Hand-over after the visit to a contract assay laboratory

They run enzyme and cell assays in 96-well plates. The signal starts the moment the reagent goes in, and today they miss it while carrying the plate to a reader. They want a benchtop microplate reader for absorbance, fluorescence and luminescence, with a built-in eight-channel pipettor that doses one column of wells while those wells are being read.

We expect 150 a year. It is a premium instrument: results count for more than price.

- **Labware aboard together:** assay plate, reagent plate, rack of 96 tips. Bases are 127.76 x 85.48 mm, wells at 9 mm pitch, well floors 3.5 mm above the base. Plates are up to 20 mm high with lid, the rack 55 mm.
- **Tips:** 200 microlitre, 50 mm long. They sit 7 mm up a cone 4.75 mm across at its end, widening 0.07 mm per mm. Each takes 10 N to seat and up to 7 N to remove.
- Only disposable plastic may touch samples.
- **Doses:** 20 to 200 microlitres, within 5%.
- **Light:** any wavelength from 230 to 900 nm in 10 nm steps, chosen from the computer, with no parts to swap.
- **Speed:** 96 wells in 30 s.
- **Heat:** plates at up to 40 °C in a room at 15 to 30 °C. No cooling needed.
- **Bench space:** 650 wide, 460 deep, 550 mm high, including anything that comes out for loading.
- **Service in place:** 350 mm is free on the left, 200 mm behind, and 900 mm above the bench top.
- **Mass:** 26 kg at most; two people carry it.
- **Duty:** ten plates a working day for eight years.
- **Connections:** 100 to 240 V through a C14 inlet; RS-232 through an 8-pin DIN socket.
- **Safety:** IEC 61010-1.
- Surfaces are wiped with 70% ethanol.

---

## The plate must hold still while it is read

Dosing and reading happen together, so eight tips stand in the wells while light reaches those wells. The plate can't move then. That settles the motions: during a run the plate moves only to choose a column, the tips come from above, and the optics travel along the column.

| Load case | Working | Result |
|---|---|---|
| Seating eight tips | 8 x 10 N | 80 N down |
| Same, on the tray's carriage at the last column | 80 N x 178.5 mm along the rail, and x 75 mm out from it | 14 and 6 N m |
| Removing tips | 8 x 7 N, plus 9 N of springs and about 34 N of friction | about 100 N |
| Piston strokes in eight years | 10 x 250 x 8 x 12 columns | 240,000 |

## Three trays above their own shelf

| Choice | Taken | Rejected, and why |
|---|---|---|
| Places for the labware | Stacked, with seats at 108, 185 and 235 mm above the bench | One behind another: 3 x 102 mm of trays and a 202 mm rear bay make 508 mm; the limit is 460 |
| Loading | Out to the right, over a low shelf | Out to the front: 414 mm of depth plus at least 85 mm of plate makes 499 mm |
| Choosing a row | Read heads move | A cross-moving plate would drag its wells against the tips |
| Wavelengths | Gratings | Filters: 670 nm in 10 nm bands needs 67 |
| Opening the upper half | Tilts 90 degrees to the left | Backwards it would strike the rear housing, whose roof is 281 mm up |

Each tray travels 295 mm. At home its right end is at x = 280, clear of the tips at x = 290. Fully out, the plate's inner edge is at x = 440, outside the cover at 436. All twelve columns pass the tips on the way.

All three drives are alike: a wall-mounted profile rail, a toothed belt and a NEMA 14 stepper. The pulley moves the belt 32 mm a turn, so 0.18 N m gives 35 N against about 6 N needed. A sprung pusher holds the plate in one corner of its nest, which takes up the 0.64 and 0.72 mm of play. The wall beside the doorway draws the pusher back when the tray is out. The tip rack's nest has a closed floor, because it bears the 80 N.

## One vertical travel serves all three levels

The lift moves 181 mm. Raised, the fitted tips end at z = 293, above the rack's top at 290. Lowered, they end at 112, which is 0.5 mm above the assay wells' floors.

The lift screw is Tr8 x 2 on a 0.26 N m motor. At 30% efficiency it gives 2π x 260 x 0.3 / 2 = 245 N. Its thread climbs at about 5 degrees, so friction holds the head without current.

## Eight barrels at 9 mm pitch

Each barrel is cylinder and nose cone in one; the cone has the brief's 4.75 mm end and 0.07 mm per mm taper. A 4 mm piston with an 18 mm stroke sweeps 226 microlitres. A 6 mm piston would need a 7.65 mm seal seat, leaving under 0.4 mm of wall in the barrel's 8.4 mm flange.

One drive plate moves all eight pistons. Its screw stands 26 mm beside the row, so two posts with 20 mm of bush take the tilting moment. Another 5 mm of travel pushes the stripper down and the tips off. The 0.18 N m piston motor gives 170 N at 30% efficiency, against about 100 N.

The head hangs by one knob, and two unevenly spaced pins locate it, so it fits one way only.

## Light by fibre to two heads

A xenon flash lamp covers the ultraviolet. Each monochromator has a 1200 line grating with about 28 degrees between entry and exit, so the wavelength is about 1617 nm x sin(angle): 8 degrees for 230 nm and 34 degrees for 900 nm. An encoder on each grating's axis closes the loop.

A filter wheel opens the fibre port of one head and shuts the other's. The heads face each other across the plate. Emitted light goes to one photomultiplier; for absorbance, the dark head's photodiode reads what passes.

The upper head parks 20.5 mm in front of the first row, out of the tips' way, and the lower one reads during dosing. The screws move 10 mm a turn: 100 mm/s then takes 600 rpm, where a 2 mm lead would take 3000.

## A dark, warm box

The chamber has about 0.26 m² of surface. At 5 W/m²K and 25 K above the room it loses 33 W, so a 40 W mat lies on most of the floor and a fan stirs the air. Foam and black tape close the seams, and sprung doors shut on felt behind each tray.

The pipettor's frame stands on two 6 mm pins in 6.4 mm holes, and returns to place after each tilt. Opening the cover cuts lamp, high voltage, heater and motors.

## What each family is made of

| Pieces | Material | Process, and what it asks |
|---|---|---|
| Cover, housing, pan, plinth | Polyurethane, painted | Cast: too few a year for steel moulds; even walls of about 4 mm, round corners |
| Chamber and pipettor shells | Aluminium 5052, 2 mm | Laser and brake: bend radii, holes clear of bends |
| Rear walls | Aluminium 6061, 6 mm | Laser, then drilled in a jig |
| Nests, read heads, barrel block, monochromators | Aluminium 6061, anodised | Milled: round inside corners |
| Barrels, pistons, posts | Stainless 303 | Turned; pistons and guide posts polished |
| Latch, doors, pushers, hood | PA12 | Nylon powder printing: free running gaps |
| Belt grips, keys | Resin | Resin printing: fine detail |

Aluminium matters for the mass. The shells take about 0.5 m² of 2 mm sheet, 2.7 kg. Steel would add about 5 kg and break the limit.

Bought: rails, motors, lead screws, belts, lamp, gratings, lenses, photomultiplier, 24 V supply, fans and hinges.

## Order of assembly

1. Plinth, feet and pan.
2. Optical bench, built aside on the chassis; then supply and mains guard.
3. Chamber with its tray, read heads and heater; lid.
4. Pipettor frame with trays, lift and head; then its hinge.
5. Rear housing, free end of the restraining cord, and front panel.
6. Cover.

## Check against the brief

| Target | Verdict |
|---|---|
| 650 x 460 x 550 mm | Met: 580 x 414 x 489, trays out included; the plugs behind are extra |
| Service room | Met: 310 of 350 mm left, 140 of 200 behind, 809 of 900 above the bench |
| 26 kg | Estimate 23 kg; to be weighed |
| Three pieces of labware, plates to 20 mm | Met: 23 mm under the upper head, 27 in the reagent plate's doorway, 58 in the rack's for its 55 |
| Only disposables touch samples | Met: tips and plates; the cones stay 43 mm above the tips' ends, and draws must stay within 200 microlitres |
| Dosing while reading | Partly met: fluorescence and luminescence, from below, with timing to be tested: one head reads the wells in turn, the eighth at least 63 / 100 = 0.6 s after the first, and the laboratory must say if that will do; missed for absorbance, which waits until the tips are out and the upper head is over the wells. Before release the dosing must change to leave the light's path through the wells free, unless the laboratory, told the worked-out delay, accepts it. The model doesn't have this change yet: its tips still block that path while they dose |
| 20 to 200 microlitres, 5% | Volume met, 226 swept; accuracy to be tested once the pistons' strip, which can lose 6 where 5% of 20 is 1, is stiffer |
| 230 to 900 nm, 10 nm steps | Angles reached; signal and steps to be tested |
| 96 wells in 30 s | 855 mm of travel takes 8.6 s at 100 mm/s; stops and flashes to be tested |
| 40 °C | 33 of 40 W, but the roof opening leaks heat; to be tested |
| Eight years, ethanol, IEC 61010-1 | To be tested: seals over 240,000 strokes, surfaces with 70% ethanol, insulation and single faults |
| Mains and serial connections | Sockets met: C14 and 8-pin DIN; 100 to 240 V rests on the bought supply, to be tested |
| Price | Not costed |

Weak spots:

- Under 80 N the rack's nest sinks an estimated 0.7 mm at the last column, so the lift must press further there.
- The strip that holds the pistons down can bow up to 0.5 mm, or 6 microlitres. Each dose needs a short take-up move first. The strip must also grow from 2 to 4 mm thick before release, to bow an eighth as much: under 1 microlitre.
- The piston screw climbs at about 9 degrees, so it may not hold without current. If it creeps in a trial with the motors cut, it needs a finer pitch.
- One photomultiplier serves fluorescence and luminescence, and there is no polarisation.
- Nothing senses a missing plate, so reagent could fall on the lower head. Each tray needs a sensor, which isn't in the model yet.

design.py (build123d, millimetres) builds the pieces and their assembly, and ends with product, the parts list, where each made piece names the folder of its shop programs. Its other words: bodies: what moves as one, the first standing still; joins: how the copies of a body hold; joints: a tree, each at 0 in the pose drawn; stops: copies that meet at the end of a range; couples: gears, screws, belts and cables; followers: pushed along until they touch; springs: their two ends; order: each copy with the way it comes from, and how far; show: about six seconds of the product at work; beside: lies by the product; slings: cloth or cord fast to two bodies; carries: the load of its use; yearly: how many are made in a year; spec: the ratings, loads, sizes and flows of such a product; harnesses: wires and cables with their ends, holds and runs, cut to length. Part 1 of 4:

FILE: design.py
"""Multi-mode microplate reader with an eight-channel pipettor."""
import math
from functools import cache

from build123d import *


CUT = Mode.SUBTRACT
X, Y, Z = (1, 0, 0), (0, 1, 0), (0, 0, 1)
LEFT, FRONT, DOWN = (-1, 0, 0), (0, -1, 0), (0, 0, -1)

# Shells
WALL, ROUND = 4, 6
WIDTH, BACK, TOP = 580, 388, 489
PAN_Z, SEAM_Z, SHELF_Z, PAN_X = 52, 63, 77, 9.5
FLOOR_Z = PAN_Z + WALL
COVER_W, COVER_D, GAP = 421, 250, 0.8
FIELD_X, FIELD_Y, FIELD_Z = (124, 436), -12, 417  # the cover's raised field
SHELF_X, RECESS_X, RECESS_Y = 437.5, 483, (25, 185)
TOWER_X, TOWER_Y, TOWER_Z = 568, (200, 320), 260
PLINTH_X, PLINTH_Y, FOOT_H, RIB_PITCH = (38, 558), (14, 366), 7, 8
HANDLE_X, HANDLE_W, HANDLE_OUT, HANDLE_Z, GRIP_W, GRIP_Z = 234, 120, 12, 105, 98, 86
PANEL_X, PANEL_Z, PANEL_W, PANEL_H = 350, 449, 122, 58
WINDOW_X, WINDOW_W, WINDOW_H = -29, 27, 31
KEY_W, KEY_H, KEYS = 20, 10, [(x, z) for x in (0.5, 38) for z in (13, 0, -13)]
KEY_TRAVEL, PANEL_BOARD_Y = 0.25, 11
PANEL_HOLES = [(x, z) for x in (-55, 55) for z in (-23, 23)]
DOOR_BAY_Y, DOOR_BAY_Z = (30, 180), 300  # opening in the cover's right side
HINGE_Z, KNUCKLE, HINGE_X = 385, 4.5, 212  # the leaves lie on the rear faces
HINGE_Y = COVER_D + KNUCKLE / 2
HINGE_HOLES, HINGE_LAND = {-1: (-180, -90, 0, 90, 180), 1: (-135, -45, 45, 135)}, 9
REAR_Z = 2 * HINGE_Z - TOP  # the open cover lies upside down on the rear housing
LATCH_Y, LATCH_LIFT, LATCH_SPRING = FIELD_Y + WALL + 0.3, 6, 20
LATCH_PINS, LATCH_PIN_Z, LATCH_TOP = (-36, 36), 97, 108
FEET = [(x, y) for x in (52, 544) for y in (38, 352)]
TRAY_SCREWS = [(x, y) for x in (52, 390) for y in (48, 140)]
CHASSIS_SCREWS, SUPPLY_FEET = [(60, 250), (270, 250), (60, 322), (255, 325), (480, 350)], [(460, 293), (540, 293)]
HOUSING_SCREWS = [(8, 256), (8, 378), (570, 378), (570, 170), (570, -2), (447.5, -2)]

# Labware: SBS plate, wells 96, pitch 9
PLATE_L, PLATE_W, PLATE_H, PLATE_R, PITCH = 127.76, 85.48, 14.35, 3.2, 9
NEST_L, NEST_W, NEST_DEEP, POCKET_R, LEAD_IN = 128.4, 86.2, 6, 2.2, 0.8  # SBS nest
POCKET = ((PLATE_L - NEST_L) / 2, (PLATE_W - NEST_W) / 2)
ROWS = [(k - 3.5) * PITCH for k in range(8)]
WELLS = [((k - 5.5) * PITCH, y) for k in range(12) for y in ROWS]
RACK_H, COLLAR_H, RACK_WALL, ADAPTER_H, ADAPTER = 46, 9, 18, 4, (514, 37, SHELF_Z)

# Read chamber and fluidics module
SHEET, PLATE_T = 2, 6
BOX_X, CHAMBER_Y, MODULE_Y, WALL_Y = (14, 414), 12, 26, 180
REAR_Y = WALL_Y + PLATE_T
CHAMBER_Z, LID_Z, SEAL_Z, MODULE_Z, MODULE_TOP = 158, 161, 162.5, 166, 480
OPENING_X, OPENING_Y, STIR_FAN, STIR_Z, RETURN_W = (246, 310), (39, 168), (345, 150), 144, 36
HEATER, HEATER_L, AIR_PROBE = (227, 95), 300, (195, 88)
STRIP_T, STRIP_W, FELT = 8, 10, 1  # foam and felt that keep the light out
PINS, PIN_FLATS = [(280, 30), (280, WALL_Y + 3)], 10
LID_SCREWS, LID_SLOT = [(x, y) for x in (60, 385) for _, y in PINS], (5, 3.6)
TILT_Z, TILT_KNUCKLE, TILT_LAND, TILT_HOLES, TILT_MID = 162, 5.4, 15, (-55, 0, 55), 106
CHAMBER_EDGE_Z, MODULE_EDGE_Z, TOP_SCREWS = (72, 128), (210, 330, 455), (60, 385)
FRONT_SCREWS = [(x, z) for x in (27, 401) for z in (200, 410)]
BROW_Y, BROW_Z, BROW_ANGLE, BROW_L = 52, 436, 60, 51.5  # the module's front edge leans back, clear of the swinging cover
BROW_KNEE = BROW_Y + SHEET * math.tan(math.radians(BROW_ANGLE / 2))
STAY_POST, STAY_TAB, STAY_Y, SPIGOT_D, SPIGOT_L = (60, 280), (400, 305), 233, 6, 4.3
GRAB_Z, GRAB_OUT, GRAB_SCREWS = 362, 15, [(TILT_MID + y, 345) for y in (-30, 30)]  # the module's handle

# Drawers, alike on three levels; they find home by the motor's stall at the stop pin
SEATS = (108, 185, 235)  # assay plate, source plate, tip rack
DOOR_H = (39, 39, 70)
LANE_Y, NEST_X, STROKE = 105, 209, 295
BLOCK_X, BLOCK_L, BLOCK_H, BLOCK_HOLES = 80, 45.4, 13, [(a, b) for a in (-10, 10) for b in (-10, 10)]
RAIL_L, RAIL_X = 345, 225
RAIL_SCREWS = [-150 + 50 * k for k in range(7)]
IDLER_X = BLOCK_X + STROKE + BLOCK_L / 2 + 4  # its post is the outer stop
STOP_D, STOP_SEAT, STOP_UP = 5, 4.97, 10.5
STOP_X = BLOCK_X - (BLOCK_L + STOP_D) / 2
BELT_SPAN, BELT_Y, PULLEY_D, BELT_A_TURN = 366, WALL_Y - 18, 9.68, 32  # GT2, 16 teeth
BELT_BACK, BELT_TOOTH, BELT_SLOT, BELT_SLOT_DEEP, TAKE_UP = 0.63, 0.75, (2.8, 7.4), 8.5, 1.5
MOTOR_X = IDLER_X - BELT_SPAN
PUSHER_Y, PUSHER_TAIL, PUSHER_SPRING, PUSHER_BACK, PUSHER_ON = -43, -102, 18, 4.5, 2
LUG_X = BOX_X[1] - SHEET - NEST_X - STROKE + 3  # the chamber's wall draws the pusher back by 3
PUSHER_SCREWS = [(-116, -34), (-80, -34)]
DOOR_X, DOOR_DROP, DOOR_W, DOORWAY_W, FRAME_SCREWS = BOX_X[1] + FELT + 4, 9, 114, 106, [(-66, 10), (66, 10)]
DOOR_WIRE, DOOR_COIL, DOOR_TURNS, DOOR_PITCH, DOOR_LEGS = 0.6, 2, 14, 0.7, (7, 12)

# Motors: side, length, screw pitch, screw, pilot, depth of the screw holes
NEMA8, NEMA11 = (20, 28, 16, 2, 15, 2.5), (28, 32, 23, 2.5, 22, 2.5)
NEMA14, NEMA17 = (35, 34, 26, 3, 22, 4), (42.3, 34, 31, 3, 22, 4.5)
LEAD, HEAD_STARTS = 2, 5  # the pitch of all lead screws; only those of the read heads have more than one start

# Read heads, one above and one below the plate
AXIS_X = 290  # the optical axis and the row of tips
HEAD_Z, HEAD_Y, HEAD_STROKE, HEAD_W = (136.5, 85), 53, 88, 24  # 23 of headroom over the nest, for a 6-well plate with its lid
RODS, ROD_SEAT, HEAD_SCREW_X, FIBRE_UP, HEAD_TOP = (-40, -15), 5.97, -58, 11, 21
DIODE_HOLES, NUT_HOLES = [(0, -9), (0, 9)], (-7, 7)
HEAD_FACE, LENS_SEAT, LENS_F, LONG_LENS_F, BUSH_L, CUBE = -5.5, 4.7, 15, 25, 20, 10
CABLE_SHELF_Z, CABLE_SHELF_SCREWS = 131.5, [(122, 146.5), (158, 146.5)]
SLEEVE_L = HEAD_Y - HEAD_W / 2 - CHAMBER_Y - SHEET

# Pipettor, heights from the end of the cones
CONE_Z, LIFT, DRAW, EJECT, PISTON_D = 336, 181, 18, 5, 4  # 18 x 4 across sweeps 226 microlitres; a tip ends 0.5 above the floor of an assay well
CONE_D, CONE_TAPER, CONE_L = 4.75, 0.07, 10  # tip cone 200
STRIPPER_Z, BLOCK_Z, BARREL_TOP, DECK_Z, DRIVE_Z, DRIVE_T, ROD_HEAD_Z = 8.5, 37, 59, 65, 80, 10, 74
CAP_Z = DRIVE_Z + DRIVE_T + DRAW
HALF_L, STRIP_RODS, END_SCREWS = 52, [(0, -47), (0, 47)], [(0, -39.5), (0, 39.5)]
POST_X, POST_Y, POST_SEAT, DRIVE_X = 14, (-30, 30), 5, 26
DOWEL_Y, DOWEL_SEAT = (-15, 20), 2.97  # uneven, so that the head fits one way only
BAR_X, BAR_Z, BAR_W, BAR_T = AXIS_X + POST_X, CONE_Z + CAP_Z + 10, 24, 10
LIFT_Y, LIFT_MOTOR_Z, LIFT_SCREW_L, LIFT_RAIL_X, LIFT_RAIL_Z, LIFT_RAIL_L, RUNNER_DROP = 208, 250, 220, 336, 365.5, 227, 3
LIFT_RAIL_SCREWS, BAR_SCREWS = [-100 + 50 * k for k in range(5)], (143, 161)
LIFT_NUT_HOLES, MOUNT_SCREWS = [(-8, 0), (8, 0)], (-8, 8)
HOOD_Z, HOOD_SCREWS = (LIFT_MOTOR_Z + 10, 476), [(BAR_X - 27, 340), (BAR_X + 27, 390)]

# Optical bench and electrics
MONO_L, MONO_BACK, MONO_H, MONO_FLOOR, BEAM_Z = 126, 22, 69, 9, 28
MONOS = [(117, 350, FLOOR_Z + SHEET), (304, 350, FLOOR_Z + SHEET)]  # excitation, emission
GRATING_X, DEVIATION, ARM_SCREW_Z, ENCODER_D, ENCODER_L = 104, 28, 24, 30, 14
FACET = Pos(GRATING_X, 0) * Rot(0, 0, DEVIATION) * Pos(-GRATING_X, 0)  # the fibres' wall, which faces the grating as the slit's wall does
PORTS, WHEEL_Z, WHEEL_X, WHEEL_D, WHEEL_PIN_R = (6, -6), BEAM_Z + 16, 7, 48, 21  # a port for the top head, and one for the bottom head
FILTER_R, PIN_ANGLE = math.hypot(PORTS[0], WHEEL_Z - BEAM_Z), 2 * math.degrees(math.asin(1.5 / WHEEL_PIN_R))
MONO_FEET, SLIT_SCREWS, FLANGE_T, FLANGE_SCREWS = [(35, -30), (95, -10)], (-14, 14), 4, [(12, BEAM_Z - 8), (12, BEAM_Z + 8)]
MONO_LID_SCREWS = [(4.5, 17.5), (70, 18.5), (120, -30), (28.8, -71.7)]
PANEL_Y, REAR_PANEL_X, REAR_PANEL_Z, REAR_TOP_SCREWS = 381, (16, 430), 275, [(x, 268.5) for x in (40, 225, 410)]
GUARD_X, GUARD_Y, GUARD_Z, GUARD_SCREWS = 352, 272, (200, 270), [(363, 215), (363, 255)]
REED, MAGNET_Z = (416.5, 232), 70  # the cover's interlock; the magnet stands over the reed's axis
SUPPLY, SUPPLY_HOLES = (478, 308, 199), [(a, b) for a in (-58.5, 58.5) for b in (-38.5, 38.5)]
FAN, INLET, SERIAL, EARTH, LAMP_DOOR = (502, 242), (395, 227), (345, 160), (419, 258), (83, 105)
FAN_SCREWS, STIR_SCREWS, LAMP_SCREWS = [(-25, -25), (25, 25)], [(a, b) for a in (-16, 16) for b in (-16, 16)], [(-33, 39), (63, -15)]
BOARD_T, BOARD_W, BOARD_H, STANDOFF = 1.6, 120, 80, 8
BOARD_HOLES = [(a, b) for a in (-55, 55) for b in (-35, 35)]
PANEL_BOARD, DIODE_BOARD, DIODE_BOARD_MIDDLE = (120, 56), (48, 25), (-9, 0)
INLET_PINS, INLET_SCREWS, SERIAL_SCREWS = [(-7, -15.5), (7, -15.5), (0, -11.5)], [(-20, 0), (20, 0)], [(-13, 0), (13, 0)]
QUARTERS = [(1, 0), (0, 1), (-1, 0), (0, -1)]
SINK_L, LAMP_L, LAMP_W, LAMP_SOCKET = 70, 85, 40, 78.5
SINK_SECTION = [(20, 0), *[(20 - 9.5 * k - a, z) for k in range(5) for a, z in ((0, 4), (0, 20), (2, 20), (2, 4))][1:-1], (-20, 0)]
CHAMBER_BOARD, MODULE_BOARD, OPTICS_BOARD, CONTROLLER = (325, 108), (170, 320), (110, 210), (255, 210)
CHAMBER_PASSES = [(100, 147.5), (100, 74), (180, 149), (180, 71), (393, 142), (393, 72)]  # two fibres, two detectors, fan, heater
HEAD_SOCKET, PASS_D, MOUNT_H = (385, 365), 10, 3.5
TIE_MOUNTS = [  # the copy that it is stuck on, where, facing, and the way of the wires
    ("Base pan-1", (150, 220, FLOOR_Z), Z, X), ("Chassis-1", (400, 268, FLOOR_Z + SHEET), Z, X), ("Chamber wall-1", (64, REAR_Y, 140), Y, Z), ("Module wall-1", (64, REAR_Y, 207), Y, Z),
    ("Head cap-1", (BAR_X + 8, 77, BAR_Z - 6), X, Z), ("Housing-1", (420, COVER_D - WALL, 330), FRONT, Z),
    ("Cover-1", (FIELD_X[1] - WALL, 205, 380), LEFT, Y), ("Cover-1", (FIELD_X[1] - WALL, 60, 390), LEFT, Y),
    ("Module wall-1", (BAR_X, REAR_Y, 203), Y, X), ("Chassis-1", (150, 257, FLOOR_Z + SHEET), Z, X),
    ("Chassis-1", (198, 239, FLOOR_Z + SHEET), Z, X), ("Chassis-1", (255, PANEL_Y, 150), FRONT, X), ("Housing-1", (330, 261, REAR_Z - WALL), DOWN, X),
    ("Chassis-1", (375, 242, FLOOR_Z + SHEET), Z, X), ("Monochromator lid-1", (165, 295, FLOOR_Z + MONO_H + 2 * SHEET), Z, X)]


def sketch_plane(axis, at):
    return {X: Plane.YZ.offset(at), Y: Plane.XZ.offset(-at), Z: Plane.XY.offset(at)}[axis]


def prism(axis, a, b, outline, mode=Mode.ADD):
    """Extrudes an outline of (u, v) or (u, v, corner radius) from a to b. Along X it lies in y, z; along Y in x, z."""
    with BuildSketch(sketch_plane(axis, a)) as face:
        Polygon(*[p[:2] for p in outline], align=None)
        for u, v, r in (p for p in outline if len(p) == 3 and p[2]):
            fillet(face.vertices().sort_by_distance((u, v, 0))[0], r)
    extrude(face.sketch, b - a, dir=axis, mode=mode)


def slabs(axis, a, b, places, w, h, r=0, mode=Mode.ADD):
    """Extrudes a rectangle at each place."""
    with BuildSketch(sketch_plane(axis, a)) as face:
        with Locations(*places):
            RectangleRounded(w, h, r) if r else Rectangle(w, h)
    extrude(face.sketch, b - a, dir=axis, mode=mode)


def rounds(axis, a, b, places, d, mode=Mode.ADD):
    """Extrudes a circle at each place."""
    with BuildSketch(sketch_plane(axis, a)) as face:
        with Locations(*places):
            Circle(d / 2)
    extrude(face.sketch, b - a, dir=axis, mode=mode)


def holes(axis, a, b, places, d):
    rounds(axis, a, b, places, d, CUT)


def block(x, y, z, mode=Mode.ADD, r=0):
    """A box between limits; r rounds its upright and top edges."""
    box = Solid.make_box(x[1] - x[0], y[1] - y[0], z[1] - z[0], Plane((x[0], y[0], z[0])))
    add(box.fillet(r, box.edges().sort_by(Axis.Z)[4:]) if r else box, mode=mode)


def turned(*profile):
    """A piece revolved about z from a profile of (diameter, z)."""
    with BuildPart() as piece:
        with BuildSketch(Plane.XZ):
            Polygon(*[(d / 2, z) for d, z in profile], align=None)
        revolve(axis=Axis.Z)
    return piece.part


def tube(bore, d, length):
    return turned((bore, 0), (d, 0), (d, length), (bore, length))


def rectangle(u, v):
    return [(u[0], v[0]), (u[1], v[0]), (u[1], v[1]), (u[0], v[1])]


def around(centre, offsets):
    return [(centre[0] + a, centre[1] + b) for a, b in offsets]


def corners(motor, centre=(0, 0)):
    """Where a motor's screws stand; two across the corners hold the small ones."""
    signs = [(1, 1), (-1, -1), (1, -1), (-1, 1)][:4 if motor[0] > 30 else 2]
    return around(centre, [(a * motor[2] / 2, b * motor[2] / 2) for a, b in signs])


def at(x, y, z, way=Z, across=None):
    """A place with the piece's z along way, and its x along across."""
    return Location(Plane((x, y, z), x_dir=across or (Y if way[0] else X), z_dir=way))


O, HERE = [(0, 0)], Location()


# Shells, cast in polyurethane

def make_plinth():
    def ribs(length):
        return [(s + k, d) for s in range(RIB_PITCH, length, RIB_PITCH) for k, d in ((-1.5, 0), (0, 1.5), (1.5, 0))]
    (x0, x1), (y0, y1) = PLINTH_X, PLINTH_Y
    middle = [((x0 + x1) / 2, (y0 + y1) / 2)]
    bosses = TRAY_SCREWS + CHASSIS_SCREWS + SUPPLY_FEET
    with BuildPart() as plinth:
        prism(Z, FOOT_H, PAN_Z, [(x0, y1, 3), *[(x0 + d, y1 - s) for s, d in ribs(y1 - y0)], (x0, y0, 3), *[(x0 + s, y0 + d) for s, d in ribs(x1 - x0)],
                                 (x1, y0, 3), *[(x1 - d, y0 + s) for s, d in ribs(y1 - y0)], (x1, y1, 3)])
        slabs(Z, FOOT_H + WALL, PAN_Z, middle, x1 - x0 - 2 * WALL - 2, y1 - y0 - 2 * WALL - 2, 2, CUT)
        rounds(Z, FOOT_H + WALL, PAN_Z, bosses, 12)
        holes(Z, PAN_Z - 16, PAN_Z, bosses, 3.5)
        rounds(Z, FOOT_H + WALL, FOOT_H + 16, FEET, 12)
        holes(Z, FOOT_H, FOOT_H + 13, FEET, 3.5)
        holes(Z, FOOT_H, FOOT_H + WALL, [FAN], 58)  # air intake
    return plinth.part


def make_base_pan():
    def outline(i):
        r = ROUND - i
        return [(PAN_X + i, i, 1), (FIELD_X[0] + i, i), (FIELD_X[0] + i, FIELD_Y + i, r), (WIDTH - i, FIELD_Y + i, r), (WIDTH - i, BACK - i, r),
                (i, BACK - i, r), (i, COVER_D - WALL + i), (PAN_X + i, COVER_D - WALL + i)]
    with BuildPart() as pan:
        prism(Z, PAN_Z, SEAM_Z, outline(0))
        prism(Z, FLOOR_Z, SEAM_Z, outline(WALL), CUT)
        rounds(Z, FLOOR_Z, SEAM_Z, HOUSING_SCREWS, 13)
        holes(Z, PAN_Z, SEAM_Z, HOUSING_SCREWS + TRAY_SCREWS + CHASSIS_SCREWS + SUPPLY_FEET, 4.6)
        holes(Z, PAN_Z, PAN_Z + 5, HOUSING_SCREWS, 8.6)
        holes(Z, PAN_Z, FLOOR_Z, [p for m in MONOS for p in around(m, MONO_FEET)], 10)  # room for screw heads
        holes(Z, PAN_Z, FLOOR_Z, [FAN], 58)
        holes(Z, PAN_Z, FLOOR_Z, around(FAN, FAN_SCREWS), 8)
    return pan.part


def make_housing():
    w, front, right = WALL, COVER_D - WALL, FIELD_X[1]
    with BuildPart() as housing:
        block((0, right), (front - 10, BACK), (SEAM_Z, REAR_Z), r=ROUND)
        block((0, right), (front - 10, front), (SEAM_Z, REAR_Z), CUT)
        block((SHELF_X, WIDTH), (FIELD_Y, BACK), (SEAM_Z, SHELF_Z), r=ROUND)
        block((SHELF_X, TOWER_X), TOWER_Y, (SEAM_Z, TOWER_Z), r=ROUND + 2)
        block((right - 10, SHELF_X + 10), (front, TOWER_Y[1]), (SEAM_Z, TOWER_Z))
        block((right - 10, SHELF_X + 10), (front, BACK), (SEAM_Z, SHELF_Z))
        block((w, right - w), (COVER_D, BACK - w), (SEAM_Z, REAR_Z - w), CUT, 2)
        block((SHELF_X + w, WIDTH - w), (FIELD_Y + w, BACK - w), (SEAM_Z, SHELF_Z - w), CUT, 2)
        block((SHELF_X + w, TOWER_X - w), (TOWER_Y[0] + w, TOWER_Y[1] - w), (SEAM_Z, TOWER_Z - w), CUT, 4)
        block((right - 10, SHELF_X + 10), (COVER_D, TOWER_Y[1] - w), (SEAM_Z, TOWER_Z - w), CUT)
        # The shelf's shallow recess under the assay drawer
        block((SHELF_X + 1, RECESS_X + w), (RECESS_Y[0] - w, RECESS_Y[1] + w), (SHELF_Z - w - 2.5, SHELF_Z - w))
        block((SHELF_X, RECESS_X), RECESS_Y, (SHELF_Z - 2.5, SHELF_Z), CUT)
        # Bulkhead with the hinge's land and the tab for the stay
        block((w + 1, right - w - 1), (front, COVER_D), (REAR_Z - w, HINGE_Z - 2))
        block((w + 1, right - w - 1), (COVER_D - 12, front), (HINGE_Z - 16, HINGE_Z - 2))
        holes(Y, COVER_D - 10, COVER_D, [(HINGE_X + x, HINGE_Z - HINGE_LAND) for x in HINGE_HOLES[-1]], 2.4)
        rounds(Y, STAY_Y + 2, front, [STAY_TAB], 24)
        block((STAY_TAB[0] - 25, STAY_TAB[0] + 25), (COVER_D, COVER_D + w), (REAR_Z, HINGE_Z - 25))
        holes(Y, STAY_Y + 2, COVER_D + 2, [STAY_TAB], 4.5)
        prism(Y, front, COVER_D, [(20, SEAM_Z), (right - 10, SEAM_Z), (right - 10, 270, 6), (150, 270, 6), (150, 258), (20, 258, 6)], CUT)
        prism(Y, BACK - w, BACK, [(24, SEAM_Z), (422, SEAM_Z), (422, 262, 6), (24, 262, 6)], CUT)  # for the rear panel
        slabs(Z, 262, REAR_Z - w, [(x, PANEL_Y + SHEET + 1) for x, _ in REAR_TOP_SCREWS], 12, 2)
        holes(Y, PANEL_Y, BACK, REAR_TOP_SCREWS, 3.6)
        rounds(Z, SEAM_Z, REAR_Z - w, HOUSING_SCREWS[:2], 13)
        rounds(Z, SEAM_Z, SHELF_Z - w, HOUSING_SCREWS[2:], 13)
        holes(Z, SEAM_Z, SEAM_Z + 11, HOUSING_SCREWS, 3.5)
    return housing.part


def make_cover():
    w, inside, hem, leaf = WALL, FIELD_Y + WALL, SEAM_Z + GAP, HINGE_Z + 2
    x0, x1, g0, g1 = (HANDLE_X + k / 2 for k in (-HANDLE_W, HANDLE_W, -GRIP_W, GRIP_W))
    bosses = around((PANEL_X, PANEL_Z), PANEL_HOLES)
    pins = [(HANDLE_X + x, LATCH_PIN_Z) for x in LATCH_PINS]
    with BuildPart() as handle:
        prism(Y, FIELD_Y - HANDLE_OUT, FIELD_Y, [(x0, SEAM_Z), (x1, SEAM_Z), (x1, HANDLE_Z, 9), (x0, HANDLE_Z, 9)])
        fillet(handle.faces().sort_by(Axis.Y)[0].edges().sort_by(Axis.Z)[1:], 3)
    with BuildPart() as cover:
        block((0, COVER_W), (0, COVER_D), (PAN_Z, TOP), r=ROUND)
        block(FIELD_X, (FIELD_Y, COVER_D), (PAN_Z, FIELD_Z), r=ROUND)
        block((w, COVER_W - w), (w, COVER_D - w), (PAN_Z, TOP - w), CUT, 2)
        block((FIELD_X[0] + w, FIELD_X[1] - w), (inside, COVER_D - w), (PAN_Z, FIELD_Z - w), CUT, 2)
        block((PAN_X - GAP, WIDTH), (FIELD_Y, COVER_D), (PAN_Z, hem), CUT)  # the left side reaches down past the pan
        block((0, WIDTH), (COVER_D - w - GAP, COVER_D), (PAN_Z, REAR_Z + GAP), CUT)
        block((w, FIELD_X[1] - w), (COVER_D - 10, COVER_D), (PAN_Z, leaf), CUT)
        slabs(Z, leaf, TOP - w, [(HINGE_X + x, COVER_D - 8) for x in HINGE_HOLES[1]], 8, 8)  # ribs for the hinge's screws
        holes(Y, COVER_D - 10, COVER_D, [(HINGE_X + x, HINGE_Z + HINGE_LAND) for x in HINGE_HOLES[1]], 2.4)
        prism(X, FIELD_X[1] - w, FIELD_X[1], [(DOOR_BAY_Y[0], PAN_Z), (DOOR_BAY_Y[1], PAN_Z), (DOOR_BAY_Y[1], DOOR_BAY_Z, 6), (DOOR_BAY_Y[0], DOOR_BAY_Z, 6)], CUT)
        # Handle, which rests on the pan's rim; guides and spring seats of the latch
        add(handle.part)
        block((x0, x1), (FIELD_Y, inside), (SEAM_Z, hem))
        prism(Y, FIELD_Y - HANDLE_OUT, inside, [(g0, SEAM_Z), (g1, SEAM_Z), (g1, GRIP_Z, 1), (g0, GRIP_Z, 1)], CUT)
        rounds(Y, inside, LATCH_Y + 4.3, pins, 7)
        holes(Y, LATCH_Y - 8, LATCH_Y + 4.3, pins, 2.4)
        seat = LATCH_TOP + LATCH_SPRING
        slabs(Z, seat, FIELD_Z - w, [(x, inside + 5) for x, _ in pins], 7.4, 10)
        rounds(Z, seat - 2, seat, [(x, LATCH_Y + 4.5) for x, _ in pins], 4.4)
        # Recess for the key panel, ribs for its board
        slabs(Y, 0, 2, [(PANEL_X, PANEL_Z)], PANEL_W + 0.6, PANEL_H + 0.6, 1.5, CUT)
        slabs(Y, 0, w, [(PANEL_X, PANEL_Z)], PANEL_W - 21, PANEL_H - 10, 2, CUT)
        slabs(Z, bosses[0][1] - 4, TOP - w, [(x, (w + PANEL_BOARD_Y) / 2) for x, _ in bosses[::2]], 8, PANEL_BOARD_Y - w)
        holes(Y, 2, PANEL_BOARD_Y, bosses, 2.4)
    return cover.part


def gasket_outline():
    """Runs round the roof opening and the fan."""
    (x0, x1), (y0, y1), (fx, fy) = OPENING_X, OPENING_Y, STIR_FAN
    return [(x0 - 10, y0 - 7, 4), (x1 + 8, y0 - 7, 4), (x1 + 8, fy - 28, 4), (fx + 28, fy - 28, 4), (fx + 28, y1 + 9, 4), (x0 - 10, y1 + 9, 4)]


def air_way(bottom, top):
    """Cuts the roof opening, the fan's well and the channel by which the stirred air returns."""
    (x0, x1), (y0, y1), (fx, fy) = OPENING_X, OPENING_Y, STIR_FAN
    with BuildSketch(Plane.XY.offset(bottom)) as opening:
        with Locations(((x0 + x1) / 2, (y0 + y1) / 2)):
            RectangleRounded(x1 - x0, y1 - y0, 8)
        with Locations((x0, LANE_Y)):
            Circle(7, mode=CUT)  # a tab on its left edge
    extrude(opening.sketch, top - bottom, mode=CUT)
    slabs(Z, bottom, top, [STIR_FAN], 41, 41, 2, CUT)
    block((x1 - 10, fx), (fy - RETURN_W / 2, fy + RETURN_W / 2), (bottom, top), CUT)


def make_chamber_lid():
    floor = STIR_Z - 6.5
    with BuildPart() as lid:
        block(BOX_X, (CHAMBER_Y, REAR_Y + 4), (CHAMBER_Z, LID_Z))
        prism(Z, LID_Z, SEAL_Z, gasket_outline())
        holes(Z, LID_Z, SEAL_Z, PINS[:1], PIN_FLATS + 2)
        slabs(Z, floor, CHAMBER_Z, [STIR_FAN], 47, 47, 4)  # well for the fan
        slabs(Z, STIR_Z, CHAMBER_Z, [STIR_FAN], 41, 41, 2, CUT)
        holes(Z, floor, STIR_Z, [STIR_FAN], 37)
        holes(Z, floor, STIR_Z, around(STIR_FAN, STIR_SCREWS), 2.4)
        air_way(STIR_Z + 10, SEAL_Z)
        holes(Z, CHAMBER_Z, LID_Z, PINS, 3.4)
        slabs(Z, CHAMBER_Z, LID_Z, LID_SCREWS, *LID_SLOT, 1.5, CUT)  # slots, as the warm lid grows away from the pins
    return lid.part


# Cover fittings

def make_latch():
    """Slides up behind the handle; its flat tongue lands on the pan's rim, rides over it and drops behind it. Origin: front face, middle, at the floor."""
    ledge = GRIP_Z - LATCH_LIFT
    with BuildPart() as latch:
        block((-55, 55), (0, 4), (SEAM_Z + 2, LATCH_TOP))
        prism(X, -40, 40, [(0, SEAM_Z - 5), (3.5, SEAM_Z - 5), (4, SEAM_Z - 4.5), (4, SEAM_Z + 2), (0, SEAM_Z + 2)])
        block((2 - GRIP_W / 2, GRIP_W / 2 - 2), (-12, 0), (ledge - 4, ledge))
        block((-42, 42), (0, 9), (LATCH_TOP - 3, LATCH_TOP))
        rounds(Z, LATCH_TOP, LATCH_TOP + 4, [(x, 4.5) for x in LATCH_PINS], 4.4)
        slabs(Y, 0, 4, [(x, LATCH_PIN_Z - LATCH_LIFT / 2 - 0.5) for x in LATCH_PINS], 7.6, LATCH_LIFT + 8, 1, CUT)
    return latch.part


def make_key_panel():
    with BuildPart() as panel:
        slabs(Z, 0, 2, O, PANEL_W, PANEL_H, 1.2)
        slabs(Z, 0, 2, KEYS, KEY_W + 1.1, KEY_H + 1.1, 1.5, CUT)
        slabs(Z, 0, 2, [(WINDOW_X, 0)], WINDOW_W + 0.2, WINDOW_H + 0.2, 1.6, CUT)
    return panel.part


def make_window():
    with BuildPart() as window:
        slabs(Z, 0, 2, O, WINDOW_W, WINDOW_H, 1.5)
    return window.part


def make_key():
    """z = 0 is the panel's back; the flange stands clear of it, so that it can't hold the switch down."""
    with BuildPart() as key:
        slabs(Z, -0.8, 3.2, O, KEY_W, KEY_H, 1)
        fillet(key.edges().group_by(Axis.Z)[-1], 0.5)
        slabs(Z, -1.8, -0.8, O, KEY_W + 2, KEY_H + 2, 1)
        rounds(Z, -4, -1.8, O, 6)
        holes(Z, -4, -2, O, 3.7)
    return key.part


def make_plate_adapter():
    """SBS plate outline, cut off at the pusher's corner; it raises a plate for reading from above."""
    x, y, cut = PLATE_L / 2, PLATE_W / 2, 12
    with BuildPart() as adapter:
        prism(Z, 0, ADAPTER_H, [(-x, cut - y, 2), (cut - x, -y, 2), (x, -y, PLATE_R), (x, y, PLATE_R), (-x, y, PLATE_R)])
        x, y = x - 5.5, y - 5.5
        prism(Z, 0, ADAPTER_H, [(-x, cut - 3 - y, 3.5), (cut - 3 - x, -y, 3.5), (x, -y, 3.5), (x, y, 3.5), (-x, y, 3.5)], CUT)
    return adapter.part


# Sheet metal and plate

def trough(y, bottom, top):
    """Floor and both sides of the chamber or the module."""
    (a, b), t = BOX_X, SHEET
    prism(Y, *y, [(a, top), (a, bottom, 2 * t), (b, bottom, 2 * t), (b, top), (b - t, top), (b - t, bottom + t, t), (a + t, bottom + t, t), (a + t, top)])


def doorway(level):
    sill, head = SEATS[level] - 5, SEATS[level] - DOOR_DROP + DOOR_H[level] - 3
    slabs(X, BOX_X[1] - SHEET, BOX_X[1], [(LANE_Y, (sill + head) / 2)], DOORWAY_W, head - sill, 1, CUT)
    holes(X, BOX_X[1] - SHEET, BOX_X[1], around((LANE_Y, SEATS[level] - DOOR_DROP), FRAME_SCREWS), 3.4)


def make_chamber_tray():
    t, y, top = SHEET, CHAMBER_Y, CHAMBER_Z
    with BuildPart() as tray:
        trough((y + 2 * t, REAR_Y + 4), FLOOR_Z, top)
        prism(X, BOX_X[0] + 3 * t, BOX_X[1] - 3 * t, [(y + 3 * t, FLOOR_Z), (y, FLOOR_Z, 2 * t), (y, top, 2 * t), (y + 26, top), (y + 26, top - t),
                                                      (y + t, top - t, t), (y + t, FLOOR_Z + t, t), (y + 3 * t, FLOOR_Z + t)])
        doorway(0)
        holes(Z, FLOOR_Z, FLOOR_Z + t, TRAY_SCREWS, 4.6)
        holes(Z, top - t, top, (PINS + LID_SCREWS)[::2], 4.2)
        holes(X, *BOX_X, [(WALL_Y + 3, z) for z in CHAMBER_EDGE_Z], 3.4)
        holes(X, BOX_X[0], BOX_X[0] + t, [(TILT_MID + k, TILT_Z - TILT_LAND) for k in TILT_HOLES], 5.4)
        holes(Y, y, y + t, [(AXIS_X + x, z) for x in RODS for z in HEAD_Z], 6.2)
    return tray.part


def make_module_shell():
    (a, b), t, y = BOX_X, SHEET, MODULE_Y
    with BuildPart() as shell:
        trough((y + 2 * t, REAR_Y + 4), MODULE_Z, MODULE_TOP)
        knee, top = BROW_KNEE + 0.2, MODULE_TOP
        prism(X, a, b, [(y, top - (knee - y) * math.tan(math.radians(BROW_ANGLE))), (knee, top, t), (knee + 5, top), (knee + 5, top + 1), (y, top + 1)], CUT)
        for x, s in ((a, 1), (b, -1)):  # flanges for the front panel
            prism(Z, MODULE_Z + 12, BROW_Z - 8, [(x, y + 3 * t), (x, y, 2 * t), (x + 20 * s, y), (x + 20 * s, y + t), (x + t * s, y + t, t), (x + t * s, y + 3 * t)])
        slabs(Z, MODULE_Z, MODULE_Z + t, PINS[:1], 30, 22, 3)
        holes(Z, MODULE_Z, MODULE_Z + t, PINS, 6.4)
        slabs(Z, MODULE_Z, MODULE_Z + t, [(AXIS_X, LANE_Y)], 22, 114, 4, CUT)  # the tips go down through here
        for level in (1, 2):
            doorway(level)
        holes(X, b - t, b, GRAB_SCREWS, 5.4)
        holes(X, a, b, [(WALL_Y + 3, z) for z in MODULE_EDGE_Z], 3.4)
        holes(X, a, a + t, [(TILT_MID + k, TILT_Z + TILT_LAND) for k in TILT_HOLES], 5.4)
        holes(Y, y, y + t, FRONT_SCREWS, 5.4)
    return shell.part


def make_module_handle():
    t, x, foot = SHEET, BOX_X[1], GRAB_SCREWS[0][1] - 7
    with BuildPart() as handle:
        prism(Y, TILT_MID - 45, TILT_MID + 45, [(x, foot), (x, GRAB_Z, 2 * t), (x + GRAB_OUT, GRAB_Z), (x + GRAB_OUT, GRAB_Z - t), (x + t, GRAB_Z - t, t), (x + t, foot)])
        fillet(handle.faces().sort_by(Axis.X)[-1].edges().filter_by(Axis.Z), 4)
        holes(X, x, x + t, GRAB_SCREWS, 4.5)
    return handle.part


def make_front_panel():
    with BuildPart() as panel:
        prism(Y, MODULE_Y - SHEET, MODULE_Y, [(x, z, 3) for x, z in rectangle(BOX_X, (MODULE_Z, BROW_Z))])
        slabs(Y, MODULE_Y - SHEET, MODULE_Y, [(PINS[0][0], MODULE_Z)], 32, 6, 1, CUT)
        holes(Y, MODULE_Y - SHEET, MODULE_Y, FRONT_SCREWS, 4.5)
    return panel.part


def make_top_panel():
    t, top, slope = SHEET, MODULE_TOP + SHEET, math.radians(BROW_ANGLE)
    y, z = BROW_Y - BROW_L * math.cos(slope), top - BROW_L * math.sin(slope)
    with BuildPart() as panel:
        prism(X, *BOX_X, [(REAR_Y + 4, top), (BROW_Y, top, 2 * t), (y, z), (y + t * math.sin(slope), z - t * math.cos(slope)),
                          (BROW_KNEE, MODULE_TOP, t), (REAR_Y + 4, MODULE_TOP)])
        holes(Z, MODULE_TOP, MODULE_TOP + SHEET, [(x, WALL_Y + 3) for x in TOP_SCREWS], 3.4)
    return panel.part


def rear_wall(bottom, top, levels, edge_screws, board):
    """What both rear walls have: the seats of their drawers' drives, a board, and screws in their edges."""
    a, b, y = BOX_X[0] + SHEET, BOX_X[1] - SHEET, (WALL_Y, REAR_Y)
    prism(Y, *y, [(a, top), (a, bottom, SHEET + 0.4), (b, bottom, SHEET + 0.4), (b, top)])
    for z in (SEATS[k] + 1 for k in levels):
        holes(Y, *y, [(RAIL_X + x, z) for x in RAIL_SCREWS], 3)
        holes(Y, *y, [(IDLER_X, z), (STOP_X, z + STOP_UP)], STOP_SEAT)
        slabs(Y, *y, [(MOTOR_X - TAKE_UP / 2, z)], 23 + TAKE_UP, 23, 11, CUT)  # the motor slides in slots to tighten the belt
        slabs(Y, *y, corners(NEMA14, (MOTOR_X - TAKE_UP / 2, z)), 4.4 + TAKE_UP, 4.4, 2, CUT)
    holes(Y, *y, around(board, BOARD_HOLES), 3)
    for x in (a, b - 11):
        holes(X, x, x + 11, [(WALL_Y + 3, z) for z in edge_screws], 3)


def make_chamber_wall():
    y = (WALL_Y, REAR_Y)
    with BuildPart() as wall:
        rear_wall(FLOOR_Z + SHEET, CHAMBER_Z, [0], CHAMBER_EDGE_Z, CHAMBER_BOARD)
        for z in HEAD_Z:
            holes(Y, *y, [(AXIS_X + x, z) for x in RODS], ROD_SEAT)
            holes(Y, *y, [(AXIS_X + HEAD_SCREW_X, z)], 22.2)
            holes(Y, *y, corners(NEMA11, (AXIS_X + HEAD_SCREW_X, z)), 2.9)
        holes(Y, *y, CHAMBER_PASSES, PASS_D)
        holes(Y, *y, CABLE_SHELF_SCREWS, 3)
        holes(Y, *y, [AIR_PROBE], 6)
        holes(Z, CHAMBER_Z - 9, CHAMBER_Z, [(x, WALL_Y + 3) for x, _ in (PINS + LID_SCREWS)[1::2]], 3)
    return wall.part


def make_module_wall():
    y, bottom = (WALL_Y, REAR_Y), MODULE_Z + SHEET
    with BuildPart() as wall:
        rear_wall(bottom, MODULE_TOP, [1, 2], MODULE_EDGE_Z, MODULE_BOARD)
        slabs(Y, *y, [(BAR_X, BAR_Z + (BAR_T - LIFT) / 2)], BAR_W + 6, LIFT + BAR_T, 2, CUT)  # its ends stop the stage
        slabs(Y, *y, [(PINS[1][0], bottom)], 12, 10, 2, CUT)
        holes(Y, *y, [(LIFT_RAIL_X, LIFT_RAIL_Z + z) for z in LIFT_RAIL_SCREWS], 3)
        holes(Y, *y, [(BAR_X + x, LIFT_MOTOR_Z + 5) for x in MOUNT_SCREWS], 4.5)
        holes(Y, *y, [STAY_POST], 6.6)
        holes(Y, *y, HOOD_SCREWS, 3)
        holes(Y, *y, [HEAD_SOCKET], 16.3)
        holes(Z, MODULE_TOP - 9, MODULE_TOP, [(x, WALL_Y + 3) for x in TOP_SCREWS], 3)
    return wall.part


def make_chassis():
    """Floor of the rear bay, folded up as the rear panel"""
    t, z, (a, b), y = SHEET, FLOOR_Z, REAR_PANEL_X, (PANEL_Y, PANEL_Y + SHEET)
    with BuildPart() as chassis:
        prism(Z, z, z + t, [(a, 232, 3), (400, 232, 3), (400, 206, 3), (560, 206, 3), (560, 365, 3), (b, 365, 3), (b, 375), (a, 375)])
        prism(X, a, b, [(375, z), (y[1], z, 2 * t), (y[1], REAR_PANEL_Z), (y[0], REAR_PANEL_Z), (y[0], z + t, t), (375, z + t)])
        holes(Z, z, z + t, CHASSIS_SCREWS + SUPPLY_FEET + [p for m in MONOS for p in around(m, MONO_FEET)], 4.6)
        holes(Z, z, z + t, [FAN], 57)
        holes(Z, z, z + t, around(FAN, FAN_SCREWS), 4.2)
        holes(Y, *y, around(OPTICS_BOARD, BOARD_HOLES) + around(CONTROLLER, BOARD_HOLES) + around(LAMP_DOOR, LAMP_SCREWS) + REAR_TOP_SCREWS, 4.2)
        holes(Y, *y, GUARD_SCREWS, 3.4)
        holes(Y, *y, [EARTH], 4)
        slabs(Y, *y, [INLET], 27.5, 47.5, 2, CUT)
        holes(Y, *y, [SERIAL], 15.2)
        holes(Y, *y, around(INLET, INLET_SCREWS) + around(SERIAL, SERIAL_SCREWS), 4.2)
        slabs(Y, *y, [LAMP_DOOR], 114, 66, 2, CUT)
    return chassis.part


def make_lamp_cover():
    """Closes the hatch through which the lamp is changed, and lets the cooling air out. Origin: the middle of the hatch."""
    with BuildPart() as cover:
        prism(Y, 0, SHEET, [(x, z, 3) for x, z in rectangle((-58.5, 69), (-39, 45))])
        slabs(Y, 0, SHEET, [(8 * k, 0) for k in range(-6, 7)], 3.5, 56, 1.5, CUT)
        holes(Y, 0, SHEET, LAMP_SCREWS, 3.4)
    return cover.part


def make_mains_guard():
    """Shuts in the inlet, the supply's mains terminals and their wires; the housing closes its top and right side."""
    t, x, y, (z0, z1), right = SHEET, GUARD_X, GUARD_Y, GUARD_Z, REAR_PANEL_X[1]
    with BuildPart() as guard:
        prism(Z, z0 + 3 * t, z1, [(right, y), (x, y, 2 * t), (x, PANEL_Y, 2 * t), (x + 18, PANEL_Y), (x + 18, PANEL_Y - t), (x + t, PANEL_Y - t, t), (x + t, y + t, t), (right, y + t)])
        prism(Y, y + 3 * t, PANEL_Y - 3 * t, [(x, z0 + 3 * t), (x, z0, 2 * t), (right, z0), (right, z0 + t), (x + t, z0 + t, t), (x + t, z0 + 3 * t)])
        block((SUPPLY[0] - 82, right), (y, SUPPLY[1] + 2 * t), (z0, z0 + t), CUT)  # room for the supply
        holes(Y, PANEL_Y - t, PANEL_Y, GUARD_SCREWS, 4.2)
    return guard.part


def make_supply_bracket():
    t, z, (x, y, top) = SHEET, FLOOR_Z + SHEET, SUPPLY
    with BuildPart() as bracket:
        prism(X, 446, 554, [(y - 25, z), (y + t, z, 2 * t), (y + t, 140), (y, 140), (y, z + t, t), (y - 25, z + t)])
        prism(Y, y, y + t, [(446, 135), (554, 135), (554, top + 48, 3), (x - 70, top + 48, 3), (x - 70, top - 48, 3), (446, top - 48, 3)])
        holes(Y, y, y + t, around((x, top), SUPPLY_HOLES), 3.4)
        holes(Z, z, z + t, SUPPLY_FEET, 4.6)
    return bracket.part


def make_front_foam():
    with BuildPart() as foam:
        prism(Y, CHAMBER_Y - 5, CHAMBER_Y, [(x, z, 1) for x, z in rectangle(BOX_X, (SEAM_Z + 2, MODULE_Z))])
    return foam.part


def make_lid_foam():
    with BuildPart() as foam:
        prism(Z, LID_Z, LID_Z + 4, [(x, y, 2) for x, y in rectangle((324, 408), (40, 116))])
    return foam.part


def make_light_seal():
    z = (SEAL_Z, SEAL_Z + 5)
    with BuildPart() as seal:
        prism(Z, *z, gasket_outline())
        holes(Z, *z, PINS[:1], PIN_FLATS + 2)
        air_way(*z)
    return seal.part


# Drawers

def nest(high):
    """SBS nest with walls this high. Origin: the middle of the plate's base; the pusher holds the plate against the rear and right walls."""
    tail, end = BLOCK_X - NEST_X, PUSHER_TAIL - PUSHER_SPRING
    with BuildPart() as tray:
        prism(Z, -4, high, [(71, -51, 2), (71, 49, 2), (tail + 30, 49), (tail + 17, 51), (tail - 17, 51, 1), (tail - 17, 28, 4), (-125, -22, 4), (-125, -51, 3)])
        slabs(Z, 0, high, [POCKET], NEST_L, NEST_W, POCKET_R, CUT)
        chamfer([e for e in tray.edges(Select.LAST) if e.center().Z > high - 0.01 and abs(e.center().X) < 66 and abs(e.center().Y) < 45], LEAD_IN)
        holes(Z, 0, high, around(POCKET, rectangle((1 - NEST_L / 2, NEST_L / 2 - 1), (1 - NEST_W / 2, NEST_W / 2 - 1))), 5)  # relieved corners
        prism(Z, NEST_DEEP, high + 1, [(-150, -55), (-50, -55), (-50, -24), (tail + 18, -24, 4), (tail + 18, 55), (-150, 55)], CUT)  # low at the pusher and the runner's screws
        slabs(Z, 0, NEST_DEEP, [((end - 54) / 2, PUSHER_Y)], -54 - end, 8, 2.2, CUT)
        block((LUG_X - 6 - PUSHER_BACK, LUG_X + PUSHER_ON), (-52, PUSHER_Y), (0, NEST_DEEP), CUT)
        holes(Z, -4, NEST_DEEP, PUSHER_SCREWS, 3)
        holes(Y, 41, 51, [(tail + k, 1) for k in (-10, 10)], 3)
    return tray.part


def make_nest():
    with BuildPart() as frame:
        add(nest(NEST_DEEP))
        slabs(Z, 0, NEST_DEEP, O, 44, 120, mode=CUT)  # the long sides are open to a gripper
        slabs(Z, -4, 0, O, 116, 76, 5, CUT)
        prism(Z, -4, NEST_DEEP, [(-76, -22, 5), (-76, 36, 5), (-130, 36, 5), (-108, -22, 5)], CUT)
    return frame.part


def make_rack_nest():
    """A closed floor and high walls bear the pressing on of the tips."""
    return nest(RACK_WALL)


def make_carrier():
    """Joins rail block, belt and nest. Origin: the middle of the block's face."""
    inner, outer = BELT_SLOT
    with BuildPart() as carrier:
        slabs(Y, -13, 0, O, 34, 28, 2)
        block((-17, 17), (-13, -11), (-5, 5), CUT)  # keys the nest
        slabs(Y, -BELT_SLOT_DEEP, 0, [(0, s * (inner + outer) / 2) for s in (-1, 1)], 34, outer - inner, mode=CUT)  # for the belt's grip, and its lower run
        slabs(Y, -3.5, 0, O, 34, 2 * inner, mode=CUT)
        holes(Y, -13, 0, BLOCK_HOLES + [(-10, 0), (10, 0)], 3.4)
    return carrier.part


def make_belt_grip():
    """Takes both ends of the belt by nine teeth each. The carrier closes its slot, and its lips lie against the carrier's ends."""
    (inner, outer), r, front = BELT_SLOT, PULLEY_D / 2, 0.1 - BELT_SLOT_DEEP
    with BuildPart() as grip:
        block((-18.6, 18.6), (front, 0), (inner + 0.05, outer + 2))
        block((-17.05, 17.05), (front, 0), (outer - 0.05, outer + 2), CUT)
        block((-18.6, 18.6), (front, -1.7), (r, r + BELT_BACK + 0.1), CUT)
        slabs(Y, front, -1.7, [(2 * k, r - BELT_TOOTH / 2) for k in range(-9, 10)], 1.2, BELT_TOOTH, mode=CUT)
    return grip.part


def make_pusher():
    """Its 45 degree nose bears on the plate's front left corner. In the nest's frame."""
    reach = PLATE_L / 2 + PLATE_W / 2 - PLATE_R * (2 - math.sqrt(2))
    a, b = PUSHER_Y - 3.75, PUSHER_Y + 3.75
    with BuildPart() as pusher:
        prism(Z, 0, NEST_DEEP - 0.5, [(PUSHER_TAIL, b), (PUSHER_TAIL, a), (LUG_X - 6, a), (LUG_X - 6, -59), (LUG_X, -59), (LUG_X, a),
                                      (-reach - a - 1, a), (-reach - a - 1, a + 1), (-reach - b, b)])
    return pusher.part


def make_pusher_cover():
    with BuildPart() as cover:
        prism(Z, NEST_DEEP, NEST_DEEP + SHEET, [(x, y, 2) for x, y in rectangle((-123, -72), (-51, -28))])
        holes(Z, NEST_DEEP, NEST_DEEP + SHEET, PUSHER_SCREWS, 3.4)
    return cover.part


def make_idler_post():
    return turned((0, -PLATE_T), (4.6, -PLATE_T), (STOP_SEAT + 0.025, -5.4), (STOP_SEAT + 0.025, 0), (8, 0), (8, 13.4), (3.97, 13.4), (3.97, 22.6), (3.2, 22.6), (3.2, 23.25), (3.97, 23.25), (3.97, 24.5), (0, 24.5))


def door(height):
    """Origin on the hinge pin; the leaf lies against its felt at x = -4."""
    half = DOOR_W / 2
    with BuildPart() as leaf:
        slabs(X, -4, -1, [(0, (height + 3) / 2)], DOOR_W, height - 3, 2)
        block((-4, -2.6), (-half, half), (0, 5))  # laps the sill
        for y in (-half, half - 12):
            rounds(Y, y, y + 12, O, 7)
            block((-4, -1), (y, y + 12), (0, 6))
        holes(Y, -half, half, O, 3.3)
        block((-DOOR_COIL - DOOR_WIRE / 2, -1), (DOOR_TURNS * DOOR_PITCH - 1, DOOR_TURNS * DOOR_PITCH + 1), (3, 15), CUT)  # seats the spring's leg
        block((-1, 1), (-20, 20), (height - 3, height))  # for a fingernail
    return leaf.part


def make_plate_door():
    return door(DOOR_H[0])


def make_rack_door():
    return door(DOOR_H[2])


def door_felt(height):
    """Lies round the doorway; in the door's frame."""
    with BuildPart() as felt:
        slabs(X, -4 - FELT, -4, [(0, height / 2)], DOOR_W, height, 1)
        slabs(X, -4 - FELT, -4, [(0, (height + 1) / 2)], DOORWAY_W, height - 7, 1, CUT)
    return felt.part


def make_plate_door_felt():
    return door_felt(DOOR_H[0])


def make_rack_door_felt():
    return door_felt(DOOR_H[2])


def make_door_frame():
    half, back = DOOR_W / 2 + 0.4, -4 - FELT
    with BuildPart() as frame:
        prism(Y, -half, half, [(back, -9.5), (8, -9.5), (8, 1), (5.6, 1), (5.6, -5.6), (back, -5.6)])  # its lip stops the door, level
        for y in (-71, half):
            prism(Y, y, y + 71 - half, [(back, -9.5), (8, -9.5), (8, 16, 2), (back, 16)])
        block((back, -DOOR_COIL - DOOR_WIRE / 2), (-3, 3), (-5.6, -3))
        holes(Z, -9.5, -5.6, [(0.7 - DOOR_COIL - DOOR_WIRE / 2, 0)], 1.4)
        holes(Y, -71, 71, O, 3.1)
        holes(X, back, 5, FRAME_SCREWS, 2.4)
    return frame.part

def make_door_spring():
    r, length = DOOR_WIRE / 2, DOOR_TURNS * DOOR_PITCH
    with BuildPart() as spring:
        rounds(Y, -r, length + r, O, 2 * (DOOR_COIL + r))
        holes(Y, -r, length + r, O, 2 * (DOOR_COIL - r))
        rounds(Z, -DOOR_LEGS[0], 0, [(-DOOR_COIL, 0)], DOOR_WIRE - 0.02)
        rounds(Z, 0, DOOR_LEGS[1], [(-DOOR_COIL, length)], DOOR_WIRE - 0.02)
    return spring.part


# Read heads

def make_read_head():
    """Origin on the optical axis, level with the rods; the plate lies toward -z.
    The cube turns the fibres' light into two lenses, which focus it in the well and bring the well's light back; the diode above it reads what the other head sends.
    What passes straight through the cube goes by a prism to the reference diode."""
    half = HEAD_W / 2
    with BuildPart() as head:
        slabs(Z, HEAD_FACE, -HEAD_FACE, [(-26, 0)], 88, HEAD_W, 2)
        slabs(Z, -HEAD_FACE, HEAD_TOP, [(3, 0)], 30, HEAD_W, 2)
        holes(Z, HEAD_FACE, LENS_SEAT, O, 12.1)  # lenses
        holes(Z, LENS_SEAT, HEAD_TOP, O, 8)
        slabs(Z, FIBRE_UP - CUBE / 2, HEAD_TOP, [(CUBE / 2, 0)], 2 * CUBE + 0.1, CUBE + 0.1, mode=CUT)  # locates cube and prism
        holes(Z, FIBRE_UP - CUBE / 2, HEAD_TOP, around((CUBE / 2, 0), rectangle((2 - CUBE, CUBE - 2), (-CUBE / 2, CUBE / 2))), 4.4)
        holes(Z, HEAD_TOP - 7, HEAD_TOP, DIODE_HOLES, 2.5)
        holes(X, -12, -CUBE / 2, [(0, FIBRE_UP)], 6)
        holes(Y, -half, half, [(x, 0) for x in RODS], 8)
        holes(Y, -half, half, [(HEAD_SCREW_X, 0)], 7.2)
        holes(Y, half - 7, half, [(HEAD_SCREW_X + x, 0) for x in NUT_HOLES], 2.5)
    return head.part


def make_follower_bush():
    """Wide on the second rod, so that it only keeps the head from turning about the first."""
    return tube(6.25, 8.05, BUSH_L / 2)


def make_cable_shelf():
    """Keeps the upper head's fibres and wires off the plate"""
    t, z, y = SHEET, CABLE_SHELF_Z, WALL_Y
    with BuildPart() as shelf:
        prism(Z, z, z + t, [(u, v, 3) for u, v in rectangle((60, 212), (40, y - 8))])
        prism(X, 112, 168, [(y - 8, z), (y, z, 2 * t), (y, z + 22), (y - t, z + 22), (y - t, z + t, t), (y - 8, z + t)])
        holes(Y, y - t, y, CABLE_SHELF_SCREWS, 3.4)
    return shelf.part


def make_locating_pin():
    collar = MODULE_Z - LID_Z
    with BuildPart() as pin:
        with BuildSketch():
            RegularPolygon(PIN_FLATS / 2, 6, major_radius=False)
        extrude(amount=collar)
        add(turned((0, -7.5), (2.2, -7.5), (3, -7.1), (3, -2), (2.3, -2), (2.3, 0), (6, 0), (6, 7), (3, 10.5), (0, 10.5)))
    return pin.part


def make_stay_post():
    """The stay's eye swings on its spigot."""
    length = STAY_Y - REAR_Y - 2
    with BuildPart() as post:
        rounds(Z, 0, length, O, 16)
        rounds(Z, length, length + SPIGOT_L, O, SPIGOT_D)
        holes(Z, 0, 15, O, 6)
        holes(Z, length + SPIGOT_L - 15, length + SPIGOT_L, O, 4)
    return post.part


# Vertical stage

def make_stage_block():
    """Origin: the middle of the rail block's face."""
    left = BAR_X + BAR_W / 2 - LIFT_RAIL_X
    with BuildPart() as stage:
        slabs(Y, -30, 0, [((left + 15) / 2, 0)], 15 - left, 30, 2)
        holes(Y, -30, 0, BLOCK_HOLES, 3.4)
        holes(Y, -30, -13, BLOCK_HOLES, 6)
        holes(X, left, left + 14, [(y - WALL_Y + BLOCK_H, RUNNER_DROP) for y in BAR_SCREWS], 4)
    return stage.part


def make_stage_bar():
    """Origin: its underside, on the knob's axis."""
    nut = (0, LIFT_Y - LANE_Y)
    with BuildPart() as bar:
        prism(Z, 0, BAR_T, [(x, y, 3) for x, y in rectangle((-BAR_W / 2, BAR_W / 2), (-24, nut[1] + 12))])
        holes(Z, 0, BAR_T, O, 6.4)
        holes(Z, 0, BAR_T, [(0, y) for y in DOWEL_Y], 3.1)
        holes(Z, 0, BAR_T, [nut], 10.4)
        holes(Z, 0, BAR_T, around(nut, LIFT_NUT_HOLES), 3)
        holes(X, -BAR_W / 2, BAR_W / 2, [(y - LANE_Y, BAR_T / 2) for y in BAR_SCREWS], 4.5)
    return bar.part


def make_motor_mount():
    """Origin: on the lift motor's face."""
    back = REAR_Y - LIFT_Y
    with BuildPart() as mount:
        prism(Z, 0, 10, [(x, y, 2) for x, y in rectangle((-22, 22), (back, 21))])
        holes(Z, 0, 10, O, 22.2)
        holes(Z, 0, 10, corners(NEMA17), 3.4)
        holes(Y, back, back + 10, [(x, 5) for x in MOUNT_SCREWS], 4)
    return mount.part


def make_stage_hood():
    """Keeps light out of the stage's slot."""
    (z0, z1), depth = HOOD_Z, LIFT_Y + 21 - REAR_Y
    with BuildPart() as hood:
        block((BAR_X - 22, BAR_X + 22), (REAR_Y, REAR_Y + depth), (z0, z1))
        slabs(Y, REAR_Y, REAR_Y + 2, HOOD_SCREWS, 12, 12, 2)
        block((BAR_X - 20, BAR_X + 20), (REAR_Y, REAR_Y + depth - 2), (z0, z1 - 2), CUT)
        holes(Y, REAR_Y, REAR_Y + 2, HOOD_SCREWS, 3.5)
    return hood.part
